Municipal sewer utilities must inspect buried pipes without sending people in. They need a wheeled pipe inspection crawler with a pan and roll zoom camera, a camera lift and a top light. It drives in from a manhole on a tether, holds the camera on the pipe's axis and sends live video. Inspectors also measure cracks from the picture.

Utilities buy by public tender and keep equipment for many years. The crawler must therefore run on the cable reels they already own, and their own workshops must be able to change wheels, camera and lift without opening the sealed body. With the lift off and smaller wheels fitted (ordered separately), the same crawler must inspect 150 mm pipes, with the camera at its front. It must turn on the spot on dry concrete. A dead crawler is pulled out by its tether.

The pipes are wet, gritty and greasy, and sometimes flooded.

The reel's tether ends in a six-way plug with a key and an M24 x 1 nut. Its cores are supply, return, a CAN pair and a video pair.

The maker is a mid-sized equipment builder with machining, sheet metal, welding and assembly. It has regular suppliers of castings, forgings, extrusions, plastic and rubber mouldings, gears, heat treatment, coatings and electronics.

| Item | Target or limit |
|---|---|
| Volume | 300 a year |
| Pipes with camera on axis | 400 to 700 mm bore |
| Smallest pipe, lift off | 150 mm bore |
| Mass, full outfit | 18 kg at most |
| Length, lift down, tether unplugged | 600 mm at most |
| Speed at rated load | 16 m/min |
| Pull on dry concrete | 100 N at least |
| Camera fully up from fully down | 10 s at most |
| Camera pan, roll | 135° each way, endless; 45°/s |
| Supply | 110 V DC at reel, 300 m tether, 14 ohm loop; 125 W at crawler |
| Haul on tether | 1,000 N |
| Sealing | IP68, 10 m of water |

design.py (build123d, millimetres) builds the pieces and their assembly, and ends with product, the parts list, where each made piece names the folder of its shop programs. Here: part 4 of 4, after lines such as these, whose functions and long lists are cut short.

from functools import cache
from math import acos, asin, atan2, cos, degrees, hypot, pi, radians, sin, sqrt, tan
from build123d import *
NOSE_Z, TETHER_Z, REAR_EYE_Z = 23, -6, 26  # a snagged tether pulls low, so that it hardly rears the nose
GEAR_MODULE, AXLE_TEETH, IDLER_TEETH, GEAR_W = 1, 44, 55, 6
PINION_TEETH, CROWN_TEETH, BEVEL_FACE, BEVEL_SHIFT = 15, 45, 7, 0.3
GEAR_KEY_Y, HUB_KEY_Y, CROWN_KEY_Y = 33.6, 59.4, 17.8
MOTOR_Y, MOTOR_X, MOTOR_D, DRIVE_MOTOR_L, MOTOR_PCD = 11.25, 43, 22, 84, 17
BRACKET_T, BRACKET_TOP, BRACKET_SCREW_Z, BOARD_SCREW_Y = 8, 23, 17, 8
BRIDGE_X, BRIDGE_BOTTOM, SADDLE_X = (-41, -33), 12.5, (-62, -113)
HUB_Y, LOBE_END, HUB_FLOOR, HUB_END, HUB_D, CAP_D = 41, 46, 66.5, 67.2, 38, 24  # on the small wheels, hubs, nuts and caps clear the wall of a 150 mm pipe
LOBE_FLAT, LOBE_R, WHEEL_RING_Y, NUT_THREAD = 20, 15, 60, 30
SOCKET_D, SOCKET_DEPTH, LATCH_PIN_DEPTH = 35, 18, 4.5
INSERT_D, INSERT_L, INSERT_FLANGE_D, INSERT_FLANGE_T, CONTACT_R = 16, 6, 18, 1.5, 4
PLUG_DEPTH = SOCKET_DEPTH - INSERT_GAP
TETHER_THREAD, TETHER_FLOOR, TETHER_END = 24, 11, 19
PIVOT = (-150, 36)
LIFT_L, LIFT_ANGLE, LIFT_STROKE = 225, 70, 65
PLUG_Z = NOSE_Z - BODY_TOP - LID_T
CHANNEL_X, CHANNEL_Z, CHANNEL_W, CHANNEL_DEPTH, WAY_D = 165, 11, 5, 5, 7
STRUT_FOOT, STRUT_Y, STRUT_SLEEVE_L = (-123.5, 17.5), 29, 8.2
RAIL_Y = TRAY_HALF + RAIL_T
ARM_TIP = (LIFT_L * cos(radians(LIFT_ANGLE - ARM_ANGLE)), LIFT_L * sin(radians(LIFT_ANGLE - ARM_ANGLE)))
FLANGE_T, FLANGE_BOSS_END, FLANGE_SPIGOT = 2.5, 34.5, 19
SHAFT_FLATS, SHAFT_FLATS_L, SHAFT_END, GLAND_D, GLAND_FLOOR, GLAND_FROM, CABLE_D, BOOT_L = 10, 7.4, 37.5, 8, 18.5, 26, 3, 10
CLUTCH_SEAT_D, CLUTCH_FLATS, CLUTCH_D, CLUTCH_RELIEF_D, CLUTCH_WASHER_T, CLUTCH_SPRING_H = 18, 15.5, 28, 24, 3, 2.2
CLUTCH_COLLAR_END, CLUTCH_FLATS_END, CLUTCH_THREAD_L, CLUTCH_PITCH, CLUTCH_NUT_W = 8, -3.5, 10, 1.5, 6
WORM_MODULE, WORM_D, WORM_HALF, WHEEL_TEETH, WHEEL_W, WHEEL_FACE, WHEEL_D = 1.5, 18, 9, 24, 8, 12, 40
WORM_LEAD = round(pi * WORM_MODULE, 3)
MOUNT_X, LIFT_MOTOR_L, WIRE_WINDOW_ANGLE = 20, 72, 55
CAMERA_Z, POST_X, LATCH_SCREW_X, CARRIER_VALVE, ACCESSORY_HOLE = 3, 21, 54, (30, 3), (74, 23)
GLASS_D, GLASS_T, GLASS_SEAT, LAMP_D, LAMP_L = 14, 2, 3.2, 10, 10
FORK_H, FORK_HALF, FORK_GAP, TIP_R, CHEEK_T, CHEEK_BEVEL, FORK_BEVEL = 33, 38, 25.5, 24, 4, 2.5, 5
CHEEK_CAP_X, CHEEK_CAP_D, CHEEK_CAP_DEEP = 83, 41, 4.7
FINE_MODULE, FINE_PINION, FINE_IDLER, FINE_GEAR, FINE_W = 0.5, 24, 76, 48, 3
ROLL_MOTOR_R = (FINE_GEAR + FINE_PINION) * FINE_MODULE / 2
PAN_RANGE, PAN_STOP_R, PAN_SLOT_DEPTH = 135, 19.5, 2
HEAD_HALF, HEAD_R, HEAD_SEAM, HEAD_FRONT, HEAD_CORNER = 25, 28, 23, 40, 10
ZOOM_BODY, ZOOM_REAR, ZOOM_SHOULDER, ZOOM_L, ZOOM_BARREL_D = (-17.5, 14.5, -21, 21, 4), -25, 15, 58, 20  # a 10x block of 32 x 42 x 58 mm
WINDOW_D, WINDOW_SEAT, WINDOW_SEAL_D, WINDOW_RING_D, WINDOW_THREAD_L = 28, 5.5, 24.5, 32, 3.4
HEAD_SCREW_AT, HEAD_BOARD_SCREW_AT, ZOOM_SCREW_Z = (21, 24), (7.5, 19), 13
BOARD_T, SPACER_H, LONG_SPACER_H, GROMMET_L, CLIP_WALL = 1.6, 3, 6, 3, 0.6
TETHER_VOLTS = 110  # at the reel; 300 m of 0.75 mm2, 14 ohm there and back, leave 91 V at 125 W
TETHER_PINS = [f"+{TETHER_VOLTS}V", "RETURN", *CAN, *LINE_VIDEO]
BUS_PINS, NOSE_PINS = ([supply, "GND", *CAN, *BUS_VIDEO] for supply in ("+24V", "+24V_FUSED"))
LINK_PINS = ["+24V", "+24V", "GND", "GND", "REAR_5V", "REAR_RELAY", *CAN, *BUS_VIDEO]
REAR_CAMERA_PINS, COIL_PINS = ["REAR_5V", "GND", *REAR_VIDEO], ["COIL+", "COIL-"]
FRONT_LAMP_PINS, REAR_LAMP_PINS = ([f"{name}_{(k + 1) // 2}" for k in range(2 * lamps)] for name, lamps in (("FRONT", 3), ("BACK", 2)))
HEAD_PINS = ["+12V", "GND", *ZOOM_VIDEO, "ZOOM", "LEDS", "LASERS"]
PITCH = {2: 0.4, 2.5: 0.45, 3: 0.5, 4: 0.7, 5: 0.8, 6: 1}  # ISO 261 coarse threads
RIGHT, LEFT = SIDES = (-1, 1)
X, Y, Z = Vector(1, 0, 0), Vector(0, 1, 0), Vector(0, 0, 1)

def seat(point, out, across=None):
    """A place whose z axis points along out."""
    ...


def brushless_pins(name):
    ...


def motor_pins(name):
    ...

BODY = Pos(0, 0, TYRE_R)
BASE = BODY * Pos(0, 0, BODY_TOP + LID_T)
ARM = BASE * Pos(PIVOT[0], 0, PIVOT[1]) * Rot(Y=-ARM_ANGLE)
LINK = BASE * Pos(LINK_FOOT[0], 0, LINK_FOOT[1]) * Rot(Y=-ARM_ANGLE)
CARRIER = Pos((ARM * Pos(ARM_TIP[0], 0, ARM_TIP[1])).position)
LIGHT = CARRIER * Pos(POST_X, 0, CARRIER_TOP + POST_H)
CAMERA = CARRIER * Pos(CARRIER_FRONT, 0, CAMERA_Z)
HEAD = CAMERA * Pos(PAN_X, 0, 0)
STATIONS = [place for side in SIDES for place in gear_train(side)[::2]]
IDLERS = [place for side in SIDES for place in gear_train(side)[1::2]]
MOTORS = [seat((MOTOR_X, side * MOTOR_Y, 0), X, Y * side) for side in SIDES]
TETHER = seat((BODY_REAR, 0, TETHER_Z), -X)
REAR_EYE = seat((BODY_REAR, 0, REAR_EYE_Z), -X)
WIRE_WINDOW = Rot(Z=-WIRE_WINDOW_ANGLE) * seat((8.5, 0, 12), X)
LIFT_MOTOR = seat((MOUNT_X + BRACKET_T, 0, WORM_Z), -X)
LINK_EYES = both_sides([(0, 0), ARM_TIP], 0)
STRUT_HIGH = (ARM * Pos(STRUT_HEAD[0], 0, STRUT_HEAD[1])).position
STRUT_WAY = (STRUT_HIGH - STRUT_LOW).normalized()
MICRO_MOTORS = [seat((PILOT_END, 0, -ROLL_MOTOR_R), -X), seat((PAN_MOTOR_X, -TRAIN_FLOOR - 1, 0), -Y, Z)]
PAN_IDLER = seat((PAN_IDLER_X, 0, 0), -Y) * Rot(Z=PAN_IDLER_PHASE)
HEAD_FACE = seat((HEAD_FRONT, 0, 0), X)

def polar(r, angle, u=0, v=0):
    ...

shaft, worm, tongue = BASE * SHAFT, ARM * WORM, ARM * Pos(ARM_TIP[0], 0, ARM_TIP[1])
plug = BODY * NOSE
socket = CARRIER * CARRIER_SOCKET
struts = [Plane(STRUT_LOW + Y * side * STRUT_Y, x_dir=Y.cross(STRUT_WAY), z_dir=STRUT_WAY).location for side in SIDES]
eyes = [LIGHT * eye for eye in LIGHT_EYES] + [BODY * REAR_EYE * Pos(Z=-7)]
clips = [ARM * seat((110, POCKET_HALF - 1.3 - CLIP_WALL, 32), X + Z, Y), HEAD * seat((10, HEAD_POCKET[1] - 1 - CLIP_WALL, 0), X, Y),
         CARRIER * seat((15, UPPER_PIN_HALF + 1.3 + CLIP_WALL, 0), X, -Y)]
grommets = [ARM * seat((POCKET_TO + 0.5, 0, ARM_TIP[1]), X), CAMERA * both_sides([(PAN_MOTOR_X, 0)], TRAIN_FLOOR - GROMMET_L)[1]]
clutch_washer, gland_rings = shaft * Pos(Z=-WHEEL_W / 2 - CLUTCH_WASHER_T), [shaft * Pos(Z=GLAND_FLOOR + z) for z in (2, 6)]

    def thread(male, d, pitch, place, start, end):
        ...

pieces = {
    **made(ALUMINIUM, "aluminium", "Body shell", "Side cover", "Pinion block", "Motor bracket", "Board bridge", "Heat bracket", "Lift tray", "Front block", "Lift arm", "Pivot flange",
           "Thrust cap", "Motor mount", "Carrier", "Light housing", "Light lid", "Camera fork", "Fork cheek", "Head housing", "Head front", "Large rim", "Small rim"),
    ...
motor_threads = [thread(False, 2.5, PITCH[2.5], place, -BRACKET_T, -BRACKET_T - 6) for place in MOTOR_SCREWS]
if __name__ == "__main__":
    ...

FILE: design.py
    for name, threads in {
        "Drive motor": motor_threads,
        "Lift motor": motor_threads,
        "Journal screw": [thread(True, 3, PITCH[3], Pos(), 6.3, 1.5)],
        "Upper pin screw": [thread(True, 6, PITCH[6], Pos(), 6.7, 3)],
        "Hub": [thread(True, NUT_THREAD, 1, Pos(), WHEEL_RING_Y + 1, HUB_END)],
        "Wheel nut": [thread(False, NUT_THREAD, 1, Pos(), WHEEL_RING_Y + 1.2, HUB_END)],
        "Clutch nut": [thread(False, CLUTCH_SEAT_D, CLUTCH_PITCH, Pos(), CLUTCH_NUT_W, 0)],
        "Pivot shaft": [thread(True, CLUTCH_SEAT_D, CLUTCH_PITCH, Pos(), CLUTCH_THREAD_L - FLANGE_SPIGOT, -FLANGE_SPIGOT)],
        "Fill valve": [thread(True, 6, 1, Pos(), 0, -6)],
        "Body shell": [thread(False, 20, 1, TETHER, 0, -14), thread(False, 18, 1, REAR_EYE, 0, -5)],
        "Tether socket": [thread(True, 20, 1, Pos(), -4, -11), thread(True, TETHER_THREAD, 1, Pos(), 8, TETHER_END)],
        "Tether cap": [thread(False, TETHER_THREAD, 1, Pos(), 0, 10)],
        "Rear bezel": [thread(True, 18, 1, Pos(), 1, -4)],
        "Fork cheek": [thread(False, 30, 1, Pos(CHEEK_CAP_X, 0), CHEEK_T, CHEEK_T - CHEEK_CAP_DEEP)],
        "Cheek cap": [thread(True, 30, 1, Pos(), -1.3, -CHEEK_CAP_DEEP)],
        "Head front": [thread(False, WINDOW_RING_D, 1, HEAD_FACE, 0, -WINDOW_THREAD_L - 0.4)],
        "Window ring": [thread(True, WINDOW_RING_D, 1, Pos(), WINDOW_SEAT, WINDOW_SEAT - WINDOW_THREAD_L)],
        "Zoom block": [thread(False, 2, PITCH[2], Pos(0, s * ZOOM_SCREW_Z, ZOOM_REAR), 0, 3.5) for s in (-1, 1)],
        "Zoom screw": [thread(True, 2, PITCH[2], Pos(), -1.3, -6)],
    }.items():
        pieces[name]["threads"] = threads

    def nth(k, *names):
        return [f"{name}-{k}" for name in names]

    def copies(name, *numbers):
        return [f"{name}-{k}" for k in numbers]

    def span(name, first, last):
        return copies(name, *range(first, last + 1))

    def hinge(name, on, moves, at, axis, **more):
        return {"name": name, "type": "hinge", "on": on, "moves": moves, "at": at, "axis": axis, **more}

    def geared(follows, drive, ratio, *between):
        return {"follows": follows, "drive": drive, "ratio": ratio, "between": between}

    HANDS = ("right", "left")
    WHEELS = [f"{hand} {place}" for hand in HANDS for place in ("rear", "middle", "front")]
    AXLES = ["Axle-1", "Axle-2", "Drive axle-1", "Axle-3", "Axle-4", "Drive axle-2"]
    RIMS = ["Large rim-1", "Small rim-1", "Large rim-2", "Large rim-3", "Small rim-2", "Large rim-4"]
    TYRES = [rim.replace("rim", "tyre") for rim in RIMS]
    ALONG, BACK = Plane(ARM).x_dir, Plane(ARM).z_dir

    bodies = {
        "frame": ["Body shell-1"],
        "arm": nth(1, "Lift arm", "Arm cover", "Arm seal", "Worm bearing outer", "Worm bush", "Thrust cap", "Thrust seal", "Motor mount", "Lift motor", "Lift board", "Upper pin", "Upper pin screw", "Tongue plug", "Tongue grommet", "Arm clip")
        + [copy for k in (1, 2) for copy in nth(k, "Pivot flange", "Flange seal", "Pivot bearing outer", "Pivot seal", "Pivot ring", "Thrust screw", "Mount screw", "Tongue seal", "Tongue washer")]
        + span("Arm screw", 1, 12) + span("Flange screw", 1, 8) + span("Motor screw", 5, 6) + span("Board spacer", 9, 10) + span("Board screw", 9, 10)
        + span("Strut sleeve", 3, 4) + span("Strut screw", 3, 4),
        "worm": nth(1, "Worm", "Worm bearing inner", "Worm washer", "Worm end screw", "Worm set screw", "Lift motor shaft"),
        "link": ["Guide link-1"] + span("Link bush", 1, 4),
        "carrier": nth(1, "Carrier", "Pivot cap", "Carrier cover", "Carrier seal", "Camera latch", "Latch pin", "Latch screw", "Light post", "Light housing", "Light lid", "Light seal",
                       "Light board", "Junction board", "Carrier clip", "Rear camera", "Camera base", "Slip ring stator", "Roll gear", "Roll circlip")
        + [copy for k in (1, 2) for copy in nth(k, "Carrier bush", "Upper pin seal", "Back-up ring", "Post seal", "Post screw", "Lamp bezel", "Roll bearing inner")]
        + ["Link pin-2", "Socket insert-2", "Pin insert-2"] + copies("Link washer", 2, 4) + copies("Link screw", 2, 4) + span("Fill valve", 2, 3) + nth(2, "Spigot seal", "Spigot key")
        + span("Carrier screw", 1, 6) + span("Light screw", 1, 6) + span("Bezel screw", 1, 4) + span("Small window", 1, 6) + span("Small window seal", 1, 6) + span("Lamp", 1, 5)
        + span("Board spacer", 11, 14) + span("Board screw", 11, 14),
        "fork": nth(1, "Camera fork", "Roll housing", "Roll seal", "Roll ring", "Fork seal", "Slip ring rotor", "Camera board", "Pan idler pin", "Pan stop pin", "Fork grommet")
        + [copy for k in (1, 2) for copy in nth(k, "Roll bearing outer", "Fork screw", "Head motor", "Camera board spacer", "Camera board screw", "Fork cheek", "Cheek seal", "Cheek cap",
                                                 "Cheek cap seal", "Pan bearing outer", "Journal seal")]
        + span("Head motor screw", 1, 4) + span("Cheek screw", 1, 12) + span("Back-up ring", 3, 4) + ["Fill valve-4"],
        "roll pinion": nth(1, "Head motor shaft", "Head pinion"),
        "pan pinion": nth(2, "Head motor shaft", "Head pinion"),
        "pan idler": ["Pan idler-1"],
        "head": nth(1, "Head housing", "Head front", "Head seal", "Pan gear", "Pan journal", "Zoom block", "Head board", "Head gasket", "Front window seal", "Front window", "Window ring", "Head clip")
        + [copy for k in (1, 2) for copy in nth(k, "Pan bearing inner", "Neck seal", "Journal screw", "Laser", "Laser window", "Optics screw", "Zoom screw")]
        + span("Head screw", 1, 4) + span("Collimator", 1, 4) + span("LED window", 1, 4),
    }
    joints = [
        hinge("lift", "frame", "arm", ARM.position, -Y, range=[-LIFT_STROKE, 0]),
        hinge("worm", "arm", "worm", worm.position, ALONG),
        hinge("link", "frame", "link", LINK.position, -Y),
        hinge("level", "arm", "carrier", CARRIER.position, Y),
        hinge("camera roll", "carrier", "fork", CAMERA.position, X),
        hinge("roll pinion", "fork", "roll pinion", (CAMERA * MICRO_MOTORS[0]).position, X),
        hinge("camera pan", "fork", "head", HEAD.position, -Y, range=[-PAN_RANGE, PAN_RANGE]),
        hinge("pan idler", "fork", "pan idler", (CAMERA * PAN_IDLER).position, -Y),
        hinge("pan pinion", "fork", "pan pinion", (CAMERA * MICRO_MOTORS[1]).position, -Y),
    ]
    couples = [
        geared("worm", "lift", -WHEEL_TEETH, "Worm-1", "Worm wheel-1"),  # the wheel counts with the frame, though its clutch lets it slip
        geared("roll pinion", "camera roll", FINE_GEAR / FINE_PINION, "Head pinion-1", "Roll gear-1"),
        geared("pan idler", "camera pan", -FINE_GEAR / FINE_IDLER, "Pan idler-1", "Pan gear-1"),
        geared("pan pinion", "pan idler", -FINE_IDLER / FINE_PINION, "Head pinion-2", "Pan idler-1"),
    ]
    loops = [{"between": ["link", "carrier"], "at": (LINK * LINK_EYES[1]).position, "axis": Y}]
    pressed = [
        ("Spigot key-1", "Lift plug-1"), ("Spigot key-2", "Camera base-1"), ("Latch pin-1", "Camera latch-1"), ("Roll seal-1", "Roll housing-1"),
        ("Pan stop pin-1", "Camera fork-1"), ("Worm bearing outer-1", "Lift arm-1"), ("Worm bush-1", "Motor mount-1"),
        ("Window sleeve-1", "Pivot shaft-1"), ("Tongue grommet-1", "Lift arm-1"), ("Fork grommet-1", "Camera fork-1"),
        *[(bush, "Guide link-1") for bush in span("Link bush", 1, 4)], *[(seal, "Pivot shaft-1") for seal in span("Gland seal", 1, 2)],
    ]
    potted = [
        ("Pin insert-1", "Tether socket-1"), ("Cable insert-1", "Lift plug-1"), ("Pin insert-2", "Camera base-1"), ("Socket insert-1", "Body shell-1"), ("Socket insert-2", "Carrier-1"),
        ("Slip ring stator-1", "Camera base-1"), ("Rear camera-1", "Light housing-1"), ("Rear camera-2", "Body shell-1"),
        *[(lamp, "Light housing-1") for lamp in span("Lamp", 1, 5)], *[("Locating coil-1", holder) for holder in span("Saddle", 1, 2)],
        ("Gap pad-1", "Heat bracket-1"), ("Tether cap seal-1", "Tether cap-1"), ("Arm clip-1", "Lift arm-1"), ("Head clip-1", "Head housing-1"), ("Carrier clip-1", "Carrier-1"),
        *[(optic, "Head front-1") for optic in span("Collimator", 1, 4) + span("LED window", 1, 4) + span("Laser window", 1, 2)],
        *[(washer, "Lift arm-1") for washer in span("Tongue washer", 1, 2)],
    ]
    retained = [  # retaining compound holds and seals these; flats carry the torque
        ("Pivot cap-1", "Carrier-1"), ("Pan idler pin-1", "Camera fork-1"), *[(laser, "Head front-1") for laser in span("Laser", 1, 2)],
        *[nth(k, "Head pinion", "Head motor shaft") for k in (1, 2)],
    ]
    joins = [[*pair, "glue"] for pair in potted + retained] + [[laser, "Head board-1", "solder"] for laser in span("Laser", 1, 2)] + [["Converter-1", "Power board-1", "solder"]]

    for k, (wheel, place, axle_copy, rim, tyre) in enumerate(zip(WHEELS, STATIONS, AXLES, RIMS, TYRES), 1):
        cover = f"Side cover-{(k + 2) // 3}"
        bodies[wheel] = [axle_copy, rim, tyre] + nth(k, "Axle gear", "Gear key", "Hub", "Hub key", "Hub screw", "Hub screw seal", "Hub cap", "Hub cap ring", "Wheel ring", "Wheel nut",
                                                     "Axle bearing inner", "Wheel bearing inner")
        joints.append(hinge(wheel, "frame", wheel, (BODY * place * Pos(Z=GEAR_KEY_Y)).position, Y))
        pressed += [(f"Axle gear-{k}", axle_copy), nth(k, "Hub cap ring", "Hub"), (f"Axle bearing outer-{k}", "Body shell-1"), (f"Wheel bearing outer-{k}", cover), (f"Axle seal-{k}", cover)]
        joins.append([tyre, rim, "glue"])

    for k, (hand, side) in enumerate(zip(HANDS, SIDES), 1):
        motor, rod, cylinder = f"{hand} motor", f"{hand} strut rod", f"{hand} strut"
        bodies[f"{hand} front"] += nth(k, "Bevel wheel", "Bevel key", "Bevel shim", "Bevel circlip")
        bodies |= {motor: nth(k, "Drive motor shaft", "Bevel pinion", "Pinion circlip") + copies("Pinion bearing inner", k, k + 2), rod: nth(k, "Strut rod"), cylinder: nth(k, "Strut cylinder")}
        joints += [
            hinge(motor, "frame", motor, (BODY * MOTORS[k - 1]).position, X),
            hinge(rod, "frame", rod, struts[k - 1].position, Y),
            {"name": cylinder, "type": "slide", "on": rod, "moves": cylinder, "at": struts[k - 1].position, "axis": STRUT_WAY, "range": [-33.4, 0]},  # the part of the stroke that the lift uses
        ]
        loops.append({"between": [cylinder, "arm"], "at": STRUT_HIGH + Y * side * STRUT_Y, "axis": Y})
        couples.append(geared(motor, f"{hand} front", side * CROWN_TEETH / PINION_TEETH, *nth(k, "Bevel pinion", "Bevel wheel")))
        pressed += [nth(k, "Pivot bearing outer", "Pivot flange"), nth(k, "Pivot seal", "Pivot flange"), (f"Bracket dowel-{k}", "Motor bracket-1"),
                    *[(outer, "Pinion block-1") for outer in copies("Pinion bearing outer", k, k + 2)],
                    (f"Carrier bush-{k}", "Carrier-1"), (f"Roll bearing outer-{k}", "Roll housing-1"), (f"Pan bearing outer-{k}", "Camera fork-1")]
        for n, ahead, where in ((2 * k, 3 * k, "front"), (2 * k - 1, 3 * k - 1, "rear")):
            idler = f"{hand} {where} idler"
            bodies[idler] = nth(n, "Idler gear", "Idler bush")
            joints.append(hinge(idler, "frame", idler, (BODY * IDLERS[n - 1] * Pos(Z=GEAR_KEY_Y)).position, Y))
            couples += [geared(idler, WHEELS[ahead - 1], -AXLE_TEETH / IDLER_TEETH, f"Idler gear-{n}", f"Axle gear-{ahead}"),
                        geared(WHEELS[ahead - 2], idler, -IDLER_TEETH / AXLE_TEETH, f"Axle gear-{ahead - 1}", f"Idler gear-{n}")]
            pressed += [nth(n, "Idler bush", "Idler gear"), (f"Idler pin-{n}", "Body shell-1")]
    joins += [[*pair, "press"] for pair in pressed]

    def put(names, *moves, **more):
        """A step of the order; the moves lead from the place outward."""
        step = {"put": [names] if isinstance(names, str) else names, **more}
        if len(moves) == 1:
            return {**step, "from": moves[0].normalized(), "travel": moves[0].length}
        return {**step, "path": moves} if moves else step

    def unit(name, steps, *moves):
        """A group that is built aside and then put in."""
        return [{"group": name, "steps": steps}, put(f"@{name}", *moves)]

    def bearing(name, k):
        return nth(k, f"{name} bearing inner", f"{name} bearing outer")

    def board_steps(board, first, last, way):
        return [put(span("Board spacer", first, last), way), put(board, way), put(span("Board screw", first, last), way)]

    def eye_steps(module, k, way):
        return [put(module, way), put(f"Small window seal-{k}", way), put(f"Small window-{k}", way)]

    def axle_steps(k, out):
        geared_axle = [put(AXLES[k - 1]), put(f"Gear key-{k}", Plane(STATIONS[k - 1]).x_dir * 10), put(f"Axle gear-{k}", out * 35)]
        return [put(bearing("Axle", k), out * 25), *unit(f"axle {k}", geared_axle, out * 35)]

    OUT = {1: -Y, 2: Y}
    order = [put("Body shell-1")]
    for n, out in OUT.items():
        order += axle_steps(3 * n, out)
        order += [put(f"Bevel shim-{n}", out * -16, Z * 70), put(f"Bevel key-{n}", X * 5, out * -10, Z * 70),
                  put(f"Bevel wheel-{n}", out * -16, Z * 80), put(f"Bevel circlip-{n}", out * -6, Z * 70)]
    pinions, motors = [put("Pinion block-1")], [put("Motor bracket-1"), put(span("Bracket dowel", 1, 2), X * 15)]
    for n in OUT:
        pinions += [put(bearing("Pinion", n), X * 15), put(bearing("Pinion", n + 2), X * -15), put(f"Bevel pinion-{n}", X * 30), put(f"Pinion circlip-{n}", X * -10)]
        motors += [put(nth(n, "Drive motor", "Drive motor shaft"), X * -25), put(span("Motor screw", 2 * n - 1, 2 * n), X * 25)]
    order += unit("drive", [*pinions, *unit("drive motors", motors, X * -15), put(span("Bracket tie screw", 1, 2), X * 35)], X * -12, Z * 80)
    order += [put("Board bridge-1", Z * 40)]
    order += unit("coil", [put("Locating coil-1"), put("Saddle-1", X * 15), put("Saddle-2", X * -15)], Z * 80)
    order += [put("Heat bracket-1", Z * 40), put(span("Heat bracket screw", 1, 3), Y * -40)]
    for n, out in OUT.items():
        stations = range(3 * n - 2, 3 * n + 1)
        order += [put(span("Bracket screw", 8 * n - 7, 8 * n), out * 40), put(span("Idler pin", 2 * n - 1, 2 * n), out * 25)]
        order += axle_steps(3 * n - 2, out) + axle_steps(3 * n - 1, out)
        for k in (2 * n - 1, 2 * n):
            order += unit(f"idler {k}", [put(f"Idler gear-{k}"), put(f"Idler bush-{k}", out * 10)], out * 15)
        order += [put(f"Cover seal-{n}", out * 30)]
        order += unit(f"cover {n}", [put(f"Side cover-{n}"), *[put(bearing("Wheel", k), out * -15) for k in stations],
                                     *[put(copies(seal, *stations), out * 10) for seal in ("Axle ring", "Axle seal")]], out * 30)
        order += [put(span("Cover screw", 14 * n - 13, 14 * n), out * 15)]
        for k in stations:
            order += [put(f"Hub key-{k}", Plane(STATIONS[k - 1]).x_dir * 10), put(f"Hub-{k}", out * 25)]
            order += [put(copy, out * 20) for copy in nth(k, "Hub screw seal", "Hub screw", "Wheel ring")]
            order += unit(f"hub cap {k}", [put(f"Hub cap-{k}"), put(f"Hub cap ring-{k}", out * -8)], out * 15)
    order += [
        put("Socket insert-1", X * 30), put("Tether seal-1", X * -10), put("Tether socket-1", X * -20), put("Pin insert-1", X * -20),
        *unit("tether cap", [put("Tether cap-1"), put("Tether cap seal-1", X * 20)], X * -20),
        *eye_steps("Rear camera-2", 7, X * -30), put("Rear bezel-1", X * -15), put("Fill valve-1", X * -15),
        *board_steps("Drive board-1", 1, 4, Z * 40), put("Gap pad-1", Z * 40), put(span("Board spacer", 5, 8), Z * 40),
        *unit("supply", [put("Power board-1"), put("Converter-1", Z * -10)], Z * 40), put(span("Board screw", 5, 8), Z * 40),
        put("Lid seal-1", Z * 10), put("Lid-1", Z * 10), put(span("Lid screw", 1, 12), Z * 15), put("Nose lock screw-1", Z * 15),
    ]

    lift = [put("Lift arm-1")]
    lift += unit("clutch", [put("Pivot shaft-1"), put("Window sleeve-1", Plane(shaft * WIRE_WINDOW).z_dir * 10), *[put(copy, Y * -55) for copy in nth(1, "Worm wheel", "Clutch washer", "Clutch spring") + ["Clutch spring-2", "Clutch nut-1"]]], Y * 70)
    for n, out in OUT.items():
        lift += unit(f"flange {n}", [put(f"Pivot flange-{n}"), put(bearing("Pivot", n), out * -10), put(f"Pivot ring-{n}", out * 10), put(f"Pivot seal-{n}", out * 10),
                                     put(f"Flange seal-{n}", out * -10)], out * 30)
        lift += [put(span("Flange screw", 4 * n - 3, 4 * n), out * 25)]
    lift += [put(bearing("Worm", 1), ALONG * -20), put("Worm-1", ALONG * 20, BACK * 40, lead=WORM_LEAD, at=worm.position), put("Worm washer-1", ALONG * -15), put("Worm end screw-1", ALONG * -20)]
    lift += unit("thrust cap", [put("Thrust cap-1"), put("Thrust seal-1", ALONG * 10)], ALONG * -15) + [put(span("Thrust screw", 1, 2), ALONG * -15)]
    lift += [put("Tongue plug-1", ALONG * 15), *[put(f"Tongue washer-{n}", out * 10) for n, out in OUT.items()]]
    lift += unit("carrier", [put("Carrier-1"), put("Fill valve-2", Y * -15), *board_steps("Junction board-1", 13, 14, Y * 40), put("Socket insert-2", X * 30),
                             put("Carrier clip-1", Y * 20)], ALONG * 50)
    lift += [put("Upper pin-1", Y * 45), put("Upper pin screw-1", BACK * 40)]
    lift += [put(copy, out * 25) for n, out in OUT.items() for copy in nth(n, "Tongue seal", "Back-up ring", "Upper pin seal", "Carrier bush")] + [put("Pivot cap-1", Y * -15)]
    lift += [put("Tongue grommet-1", ALONG * -8, BACK * 35)]
    lift += unit("link", [put("Guide link-1"), put(span("Link bush", 1, 2), Y * 8, BACK * 40), put(span("Link bush", 3, 4), Y * -8, BACK * 40)], BACK * -60)
    lift += [put("Link pin-2", Y * 60), put("Lift tray-1", Z * -40), put("Link pin-1", Y * 70)]
    lift_plug = [put("Lift plug-1"), put("Spigot key-1", Y * 10), put("Cable insert-1", X * -25), put("Spigot seal-1", X * -15)]
    lift += unit("front block", [put("Front block-1"), *unit("lift plug", lift_plug, X * -20), put("Plug screw-1", Z * -15)], X * 30)
    for n, out in OUT.items():
        lift += [put(span("Link washer", 2 * n - 1, 2 * n), out * 20), put(span("Link screw", 2 * n - 1, 2 * n), out * 20), put(f"Strut sleeve-{n + 2}", out * 15)]
        lift += unit(f"rail {n}", [put(f"{HANDS[n - 1].title()} rail-1"), put(f"Strut sleeve-{n}", out * -15), put(nth(n, "Strut rod", "Strut cylinder"), out * -15),
                                   put(f"Strut screw-{n}", out * -20)], out * 20)
        lift += [put(f"Strut screw-{n + 2}", out * 20)]
    lift += [put(span("Rail screw", 1, 8), Y * -20), put("Pivot washer-1", Y * -10), put("Pivot screw-1", Y * -20)]
    lift += [put(copy, Y * 30) for copy in ("Gland washer-1", "Gland seal-1", "Gland seal-2", "Wire gland-1")]
    lift += unit("lift motor", [put("Motor mount-1"), put("Worm bush-1", ALONG * -15), put(nth(1, "Lift motor", "Lift motor shaft"), ALONG * 25),
                                put(span("Motor screw", 5, 6), ALONG * -25)], ALONG * 18, BACK * 45)
    lift += [put(span("Mount screw", 1, 2), BACK * 50), put("Worm set screw-1", BACK * 30), *board_steps("Lift board-1", 9, 10, BACK * 45), put("Arm clip-1", BACK * 25)]

    light = [put("Light housing-1"), put("Fill valve-3", Y * -15)]
    for k, module in enumerate(span("Lamp", 1, 5) + ["Rear camera-1"], 1):
        light += eye_steps(module, k, X * (25 if k <= 3 else -25))
    light += [put("Lamp bezel-1", X * 15), put(span("Bezel screw", 1, 2), X * 20), put("Lamp bezel-2", X * -15), put(span("Bezel screw", 3, 4), X * -20),
              put("Post seal-2", Z * -10), *board_steps("Light board-1", 11, 12, Z * 35)]
    lift += [put("Post seal-1", Z * 10), put("Light post-1", Z * 15), *unit("light", light, Z * 20), put(span("Post screw", 1, 2), Z * 60),
             put("Light seal-1", Z * 10), put("Light lid-1", Z * 10), put(span("Light screw", 1, 6), Z * 15),
             put("Carrier seal-1", Y * 15), put("Carrier cover-1", Y * 15), put(span("Carrier screw", 1, 6), Y * 15), put("Rail cover-1", Y * 10), put(span("Rail screw", 9, 16), Y * 20),
             put("Arm seal-1", BACK * 10), put("Arm cover-1", BACK * 10), put(span("Arm screw", 1, 12), BACK * 15)]
    order += unit("lift", lift, X * 26, Z * 60) + [put(span("Rear base screw", 1, 2), Z * 35), put(span("Front base screw", 1, 2), Z * 40)]

    def micro_motor_steps(k, way):
        return [put(nth(k, "Head motor", "Head motor shaft")), put(f"Head pinion-{k}", way * 10)]

    head_front = [put("Head front-1"), put("Head gasket-1", X * -15), *unit("LED ring", [put("Head board-1"), put(span("Laser", 1, 2), X * 10)], X * -15),
                  put(span("Optics screw", 1, 2), X * -15), put(span("Collimator", 1, 4), X * 15), put(span("LED window", 1, 4), X * 15), put(span("Laser window", 1, 2), X * 15),
                  put("Front window seal-1", X * 15), put("Front window-1", X * 15), put("Window ring-1", X * 15)]
    roll = [put("Roll housing-1"), put("Roll ring-1", X * 20), put(bearing("Roll", 1), X * -20), put(bearing("Roll", 2), X * 20), put("Roll seal-1", X * -15), put("Fork seal-1", X * 10),
            *unit("camera base", [put("Camera base-1"), put(nth(1, "Slip ring stator", "Slip ring rotor"), X * 30), put("Pin insert-2", X * -15),
                                  put("Spigot key-2", Y * 10), put("Spigot seal-2", X * -15)], X * -45),
            put("Roll gear-1", X * 15), put("Roll circlip-1", X * 10), *unit("roll motor", micro_motor_steps(1, -X), X * 15), put(span("Head motor screw", 1, 2), X * 40),
            put(span("Camera board spacer", 1, 2), X * 40), put("Camera board-1", X * 35), put(span("Camera board screw", 1, 2), X * 40)]
    camera = [put("Camera fork-1"), put("Fill valve-4", Z * 15), put("Fork grommet-1", Y * 15), put("Pan idler pin-1", Y * -20),
              *[put(copy, out * 20) for n, out in OUT.items() for copy in (f"Journal seal-{n}", f"Back-up ring-{n + 2}", bearing("Pan", n))],
              *unit("head", [put("Head housing-1"), put("Neck seal-1", Y * -15), put("Neck seal-2", Y * 15), put("Head clip-1", X * 30)], X * 60), put("Pan stop pin-1", Y * 20),
              put("Pan gear-1", Y * -25), put("Pan journal-1", Y * 25), put(span("Journal screw", 1, 2), Z * -30),
              *unit("pan motor", micro_motor_steps(2, -Y), Y * -45), put(span("Head motor screw", 3, 4), Y * -15), put("Pan idler-1", Y * -15),
              put("Zoom block-1", X * 55), put(span("Zoom screw", 1, 2), X * -8), put("Head seal-1", X * 15), *unit("head front", head_front, X * 20), put(span("Head screw", 1, 4), X * 25),
              *unit("roll unit", roll, X * -55), put("Fork screw-1", Z * -15), put("Fork screw-2", Z * 15)]
    for n, out in OUT.items():
        camera += [put(f"Cheek seal-{n}", out * 10), put(f"Fork cheek-{n}", out * 10), put(span("Cheek screw", 6 * n - 5, 6 * n), out * 15),
                   put(f"Cheek cap seal-{n}", out * 10), put(f"Cheek cap-{n}", out * 10)]
    order += unit("camera", camera, X * 30) + unit("latch", [put("Camera latch-1"), put("Latch pin-1", Z * 20)], Z * 18) + [put("Latch screw-1", Z * 20)]
    for k in (2, 1, 3, 5, 4, 6):
        out = OUT[(k + 2) // 3]
        order += unit(f"wheel {k}", [put(RIMS[k - 1]), put(TYRES[k - 1], out * 50)], out * 40) + [put(f"Wheel nut-{k}", out * 50)]

    # Rails: the reel's isolated, insulation-monitored supply sends 110 V DC down the tether; its stop button cuts it, and with it every drive.
    #   Through 300 m (14 ohm) the crawler gets 91 V, 1.4 A at 125 W, where the drive board caps it by slowing the wheels; the converter works down to 43 V.
    #   The power board fuses this at 3.15 A. Its converter makes an isolated 24 V, fused at 7 A: 3.6 A for the body,
    #   and 1.2 A for lift, light and camera behind a 1.5 A fuse on the drive board.
    #   The converter loses 10 W, and its case stands 15 K above the shell on the heat bracket.
    #   Drive and light board make 5 V, 0.2 A for Hall sensors and rear cameras.
    #   The camera board makes 12 V, 0.9 A for its motors and the head. Each board makes its own 3.3 V. Commands go by CAN; there are no brakes or fans.
    # Drive motors, 1.7 A and 2.3 A at the drivers' limit, and their Hall sensors: three-phase drivers of the drive board, harnesses Right motor and Left motor.
    #   A relay opens the windings of each when the supply or the controller fails or the rail passes 27 V, so that a hauled crawler generates nothing.
    #   The controller cuts forward drive when the nose rears by 10 degrees, as it can on a snagged tether.
    # Locating coil: bridge of the drive board, harness Coil. Tail camera: switch of the drive board, harnesses Link and Tail camera.
    # Lift motor, 0.4 A peak, and its encoder: bridge of the lift board, harness Lift motor.
    # Roll and pan motors, 0.22 A peak, and their encoders: bridges of the camera board, harnesses Roll motor and Pan motor.
    # Lamps, 0.36 A, and the upper rear camera: light board, harnesses Front lamps and Rear lamps. Zoom block, LEDs, lasers: harnesses Head and Zoom.
    # One camera at a time reaches the video pair: a relay joins a rear camera to it, and the camera board's switch cuts the zoom block off meanwhile.
    # Under the braids and the cable's jacket, CAN and video run as twisted pairs; the metal housings screen them.
    # Pressure and tilt sensors sit on the boards; the tilt sensors give the angles of lift and roll at start-up and after a clutch has slipped.
    COLOURS = {"+": "red", "GND": "black", "RETURN": "black", "CANH": "yellow", "CANL": "green", "VIDEO+": "white", "VIDEO-": "blue"}
    PARALLEL = "the like sockets of the junction board are in parallel, so either will do"
    OTHER_COLOURS = ("brown", "orange", "violet", "grey", "pink", "white", "blue", "green")

    def led(frame, *points):
        return [(frame * Pos(point)).position for point in points]

    def plugged(board, k, **more):
        return {"board": f"{board} board-1", "ref": f"J{k}", **more}

    def leads(copy, frame, point, out, by="lead"):
        face = Plane(frame * seat(point, out))
        return {"on": copy, "by": by, "at": face.origin, "out": face.z_dir, "row": face.x_dir, "pitch": 1.1}

    def contacts(copy, frame, point, out, r=CONTACT_R, by="lead", **more):
        """Numbered about the z axis of the frame that both halves share, from the key on: like numbers meet."""
        pins = led(frame * Pos(point), *[polar(r, k * pi / 3) for k in range(6)])
        return {**leads(copy, frame, point, out, by), "pins": {str(k): pin for k, pin in enumerate(pins, 1)}, **more}

    def glued(copy, frame, point, along, **more):
        spot = Plane(frame * seat(point, along))
        return {"by": "glue", "on": copy, "at": spot.origin, "along": spot.z_dir, **more}

    def gripped(copy, place, length=GROMMET_L, **more):
        spot = Plane(place * Pos(Z=length / 2))
        return {"by": copy, "at": spot.origin, "along": spot.z_dir, **more}

    def cores(nets, a, b, gauge, amps, heavy=2, fine=30, first=1):
        """One PTFE wire for each net, from pin first of a and pin 1 of b on; the first ones carry the current."""
        colours = [COLOURS.get(net.split("_")[-1]) or COLOURS.get(net[0]) or OTHER_COLOURS[k] for k, net in enumerate(nets)]
        return [[net, f"{a}.{first + k}", f"{b}.{k + 1}", f"AWG{gauge if k < heavy else fine} PTFE {colours[k]}", amps if k < heavy else 0.05] for k, net in enumerate(nets)]

    def simple(name, after, a, b, via, nets, *sizes, holds=None, cover=None, **more):
        """A harness of one run."""
        run = ["a", *via, "b"]
        return {"name": name, "after": after, "ends": {"a": a, "b": b}, "holds": holds or {}, "runs": [{"via": run, "cover": cover} if cover else run], "wires": cores(nets, "a", "b", *sizes, **more)}

    def jacketed(nets, gauge, amps):
        """The same wires as the cores of one cable."""
        rows = [[net, a[2:], b[2:], " ".join(size.split()[::-2]), load] for net, a, b, size, load in cores(nets, "a", "b", gauge, amps)]
        return {"kind": "6x0.05 water-blocked PUR cable", "d": CABLE_D, "from": "a", "to": "b", "cores": rows}

    channel_y, (tip_x, tip_z), lamp_back = RAIL_Y - CHANNEL_DEPTH / 2, ARM_TIP, (0, 0, -GLASS_SEAT - LAMP_L)
    harnesses = [
        simple("Tether", "Board screw-5", plugged("Power", 1), contacts("Pin insert-1", BODY * TETHER, (0, 0, 6.5), -Z),
               [96, *led(BODY, (-127, 0, 44), (-134, 3, 39), (-135.5, 10, 26), (-138, 6, 6), (-147, 0, TETHER_Z))], TETHER_PINS, 22, 2.1, fine=28, cover="twisted"),
        simple("Tail camera", "Board screw-5", plugged("Power", 3), leads("Rear camera-2", eyes[6], lamp_back, -Z),
               [46, *led(BODY, (-127, -16, 42), (-133, -15, 33), (-132, -9, 27))], REAR_CAMERA_PINS, 28, 0.1, cover="twisted"),
        simple("Link", "Board screw-5", plugged("Power", 2), plugged("Drive", 1), [50, *led(BODY, (-64, 0, 45), (-38, 0, 45))], LINK_PINS, 22, 2.4, 4, 26),
        simple("Coil", "Board screw-1", plugged("Drive", 4), leads("Locating coil-1", BODY, (SADDLE_X[0] + BRACKET_T / 2, 0, 7), X),
               [50, *led(BODY, (-45, 0, 40), (-50, 0, 34), (-52, 0, 14))], COIL_PINS, 26, 0.4),
        *[simple(f"{hand.title()} motor", "Board screw-1", plugged("Drive", k + 1, keyed="reaches its own side only"), leads(f"Drive motor-{k}", BODY, (MOTOR_X - DRIVE_MOTOR_L, side * MOTOR_Y, 0), -X),
                 [92, *led(BODY, (-19, side * 18, 44), (-38, side * 18.5, 41), (-51, side * 17, 28), (-53, side * 13, 8))], brushless_pins(hand.upper()), 24, 1.7, 3)
          for k, (hand, side) in enumerate(zip(HANDS, SIDES), 1)],
        simple("Nose", "Board screw-1", plugged("Drive", 5), contacts("Socket insert-1", plug, (0, 0, -SOCKET_DEPTH - INSERT_L), -Z),
               [62, *led(BODY, (88, 0, 44), (106, 0, 44), (115, 0, 38), (118, 0, 26))], NOSE_PINS, 26, 1.2, cover="twisted"),

        # One cable without a joint: its stripped end is threaded from the lift plug to the arm, with gland, O-rings and washer slipped over it
        {"name": "Lift feed", "after": "Wire gland-1",
         "ends": {"a": leads("Cable insert-1", plug, (0, 0, INSERT_L + BOOT_L - PLUG_DEPTH), Z, "mould"), "b": {"by": "strip", "at": led(shaft, (0, 0, GLAND_FLOOR - 1))[0], "along": -Y},
                  "board": plugged("Lift", 1, fitted_in_place=True, after="Board screw-9")},
         "holds": {**{name: glued("Left rail-1", BASE, (x, channel_y - 0.9, CHANNEL_Z), X) for name, x in (("front", 140), ("middle", 0), ("rear", -125))},
                   "gland": gripped("Gland seal-2", gland_rings[1], 0), "wall": gripped("Arm clip-1", clips[0], after="Arm clip-1")},
         "runs": [["a", 115, *led(BASE, (156, 0, PLUG_Z), (CHANNEL_X, 11, PLUG_Z), (CHANNEL_X, 30, PLUG_Z - 1), (CHANNEL_X, 38, PLUG_Z + 2), (CHANNEL_X, channel_y, PLUG_Z + 10),
                               (CHANNEL_X, channel_y, 0), (155, channel_y, CHANNEL_Z)),
                   "front", 140, "middle", 125, "rear", 57.5, *led(BASE, (-140, channel_y, CHANNEL_Z), (PIVOT[0], channel_y, 20), (PIVOT[0], 38, 33), (PIVOT[0], 30, PIVOT[1])), "gland", 7, "b"],
                  {"via": ["b", 144, *led(ARM, (6, 12, -1), (12.5, 12, 2), (13.5, 11.5, 8), (18, 11.4, 10.5), (98, 11, 10), (106, 11, 18)), "wall", 29, *led(ARM, (122, 9, 37)), "board"], "cover": "braid"}],
         "cables": [jacketed(BUS_PINS, 26, 1.2)], "wires": cores(BUS_PINS, "b", "board", 26, 1.2)},
        simple("Lift motor", "Board screw-9", plugged("Lift", 2), leads("Lift motor-1", ARM * LIFT_MOTOR, (0, 0, -LIFT_MOTOR_L), -Z),
               [50, *led(ARM, (132, -8, 33), (116, -5, 28))], motor_pins("LIFT"), 26, 0.4),
        # Pushed up the tongue until it shows in the open end of the upper pin, and hooked out there; grommet and housings go on afterwards
        simple("Carrier", "Pivot cap-1", plugged("Lift", 3, fitted_in_place=True, after="Board screw-9"), plugged("Junction", 1, fitted_in_place=True, keyed=PARALLEL),
               [39, *led(ARM, (181, -2, 33), (188, 0, 26), (191, 0, 17)), "tongue", 60, *led(ARM, (tip_x - 6, 0, tip_z)), *led(CARRIER, (0, 6, 0), (0.5, 14, 0), (6, 18.7, 0)), "side",
                36, *led(CARRIER, (29, 17, 0), (33, 10, 0))], BUS_PINS, 28, 0.8, cover="braid",
               holds={"tongue": gripped("Tongue grommet-1", grommets[0], after="Tongue grommet-1"), "side": gripped("Carrier clip-1", clips[2])}),
        simple("Camera socket", "Socket insert-2", plugged("Junction", 2, keyed=PARALLEL), contacts("Socket insert-2", socket, (0, 0, -SOCKET_DEPTH - INSERT_L), -Z),
               [50, *led(CARRIER, (38, 12, 7), (45, 13, 5), (49, 3, 3))], BUS_PINS, 28, 0.5),
        simple("Light", "Post screw-1", plugged("Junction", 3), plugged("Light", 1),
               [125, *led(CARRIER, (42, 9, 15), (34, 10, 15), (27, 1, 16), (22.5, 0, 23), (POST_X, 0, 32)), *led(LIGHT, (0, 0, 6), (-2, 5, 22), (-8, 3, 27))], BUS_PINS, 30, 0.3),
        {"name": "Front lamps", "after": "Board screw-11",
         "ends": {"board": plugged("Light", 2, fitted_in_place=True), **{f"lamp{k}": leads(f"Lamp-{k + 1}", eyes[k], lamp_back, -Z, "solder") for k in range(3)}},
         "runs": [["board", 27, *led(LIGHT, (-9, -15, 25)), "lamp0"], ["board", 55, *led(LIGHT, (-9, -11, 25), (-6, -4, 15), (-5, 12, 15)), "lamp1"],
                  ["board", 33, *led(LIGHT, (-9, -13, 26), (1, -6, 20)), "lamp2"]],
         "wires": [wire for k in range(3) for wire in cores(FRONT_LAMP_PINS[2 * k:2 * k + 2], "board", f"lamp{k}", 30, 0.36, first=2 * k + 1)]},
        {"name": "Rear lamps", "after": "Board screw-11",
         "ends": {"board": plugged("Light", 3, fitted_in_place=True), "camera": leads("Rear camera-1", eyes[5], lamp_back, -Z, "solder"),
                  **{f"lamp{k}": leads(f"Lamp-{k + 4}", eyes[k + 3], lamp_back, -Z, "solder") for k in range(2)}},
         "runs": [["board", 27, *led(LIGHT, (-55, 1, 26), (-61, 0, 20)), "camera"],
                  *[["board", 36, *led(LIGHT, (-53, side * 7, 26), (-60, side * 16, 20)), f"lamp{k}"] for k, side in enumerate(SIDES)]],
         "wires": cores(REAR_CAMERA_PINS, "board", "camera", 30, 0.1, first=5)
         + [wire for k in range(2) for wire in cores(REAR_LAMP_PINS[2 * k:2 * k + 2], "board", f"lamp{k}", 30, 0.36, first=2 * k + 1)]},
        simple("Camera plug", "Slip ring stator-1", contacts("Pin insert-2", socket, (0, 0, INSERT_L - PLUG_DEPTH), Z, by="solder"), contacts("Slip ring stator-1", socket, (0, 0, 12), -Z),
               [70, *led(socket, *[(*polar(4.5, k * pi / 2), 2 * k - 7) for k in range(8)])], BUS_PINS, 28, 0.5),
        simple("Slip ring", "Camera board screw-1", plugged("Camera", 1, fitted_in_place=True), contacts("Slip ring rotor-1", socket, (0, 0, 37), Z, 1),
               [30, *led(CAMERA, (54, 0, 8), (51, 0, 2), (44, 0, 0))], BUS_PINS, 28, 0.5),
        simple("Roll motor", "Camera board screw-1", plugged("Camera", 2), leads("Head motor-1", CAMERA, (62, 6, -ROLL_MOTOR_R), Y),
               [22, *led(CAMERA, (59, 13, -16))], motor_pins("ROLL"), 30, 0.15),
        simple("Pan motor", "Pan idler-1", plugged("Camera", 3), leads("Head motor-2", CAMERA * MICRO_MOTORS[1], (0, 0, -31), -Z),
               [65, *led(CAMERA, (58, 8, 18), (64, -6, 18), (65, -3, 10), (63, 5, 6))], motor_pins("PAN"), 30, 0.15),
        simple("Head", "Pan idler-1", plugged("Camera", 4, fitted_in_place=True), plugged("Head", 1),
               [63, *led(CAMERA, (56, 17, -8), (64, 13, -6), (63, 19, 2)), "fork", 92, *led(HEAD, (-50, 35.5, 1), (-22, 35, 10), (-7, 35.5, 2), (0, 31, 0), (0, 20, 0)), "head",
                40, *led(HEAD, (19, 15, 2), (20, 13, 10), (17, 8, 17), (17, 3, 15))],
               HEAD_PINS, 32, 0.5, fine=32, holds={"fork": gripped("Fork grommet-1", grommets[1]), "head": gripped("Head clip-1", clips[1])}),
        simple("Zoom", "Zoom screw-1", plugged("Head", 2), leads("Zoom block-1", HEAD, (ZOOM_SHOULDER, -13, 11), X),
               [48, *led(HEAD, (17, -5, -15), (18, -13, -9), (20, -14, 0), (21, -13, 8))], HEAD_PINS[:5], 32, 0.25, fine=32),
    ]

    product = {
        "name": "Pipe inspection crawler with camera lift",
        "yearly": 300,
        "pieces": pieces,
        "bodies": bodies,
        "joins": joins,
        "joints": joints,
        "loops": loops,
        "couples": couples,
        "rolls": {"along": X, "wheels": [[wheel, tyre] for wheel, tyre in zip(WHEELS, TYRES) if "Large" in tyre]},  # the middle wheels bear only on steps and in small pipes
        "drives": [
            # 60 mN m at 5500 rpm x 153 x 0.63
            *[{"joint": f"{hand} front", "by": nth(k, "Drive motor", "Drive motor shaft"), "rated": 5.8, "peak": 7.7, "speed": 216, "brake": False} for k, hand in enumerate(HANDS, 1)],
            # 13 mN m at the current limit and 5000 rpm x 3984 x 0.22
            {"joint": "lift", "by": nth(1, "Lift motor", "Lift motor shaft"), "rated": 9, "peak": 11, "speed": 7.5, "brake": False},
            # 1.9 mN m at 7500 rpm x 1000 x 0.4, less the seals' drag
            {"joint": "camera roll", "by": nth(1, "Head motor", "Head motor shaft"), "rated": 0.6, "peak": 0.8, "speed": 45, "brake": False},
            {"joint": "camera pan", "by": nth(2, "Head motor", "Head motor shaft"), "rated": 0.5, "peak": 0.8, "speed": 45, "brake": False},
        ],
        "tools": [{"on": "Front window-1", "at": (HEAD * Pos(X=HEAD_FRONT)).position, "payload_kg": 0}],  # camera and light are the whole payload
        "harnesses": harnesses,
        "order": order,
        "show": [
            {"move": {"lift": -LIFT_STROKE}, "seconds": 1.5},
            {"move": {"roll": 400}, "seconds": 1.5},
            {"move": {"lift": 0}, "seconds": 1.5},
            {"light": True, "seconds": 0.5},
            {"move": {"camera pan": 90}, "seconds": 0.8},
            {"move": {"camera roll": 360}, "seconds": 2},
            {"move": {"camera pan": -90}, "seconds": 1},
            {"move": {"camera pan": 0, "roll": 0}, "seconds": 1.5},
        ],
        "spec": {"grams": 15000, "volts": TETHER_VOLTS, "watts": 125, "ip": 68,  # the mass is the sum of the modules' estimates
                 "loads": [{"on": "Tether socket-1", "newtons": 1000, "way": -X}]},  # a dead crawler is hauled out by its tether
    }
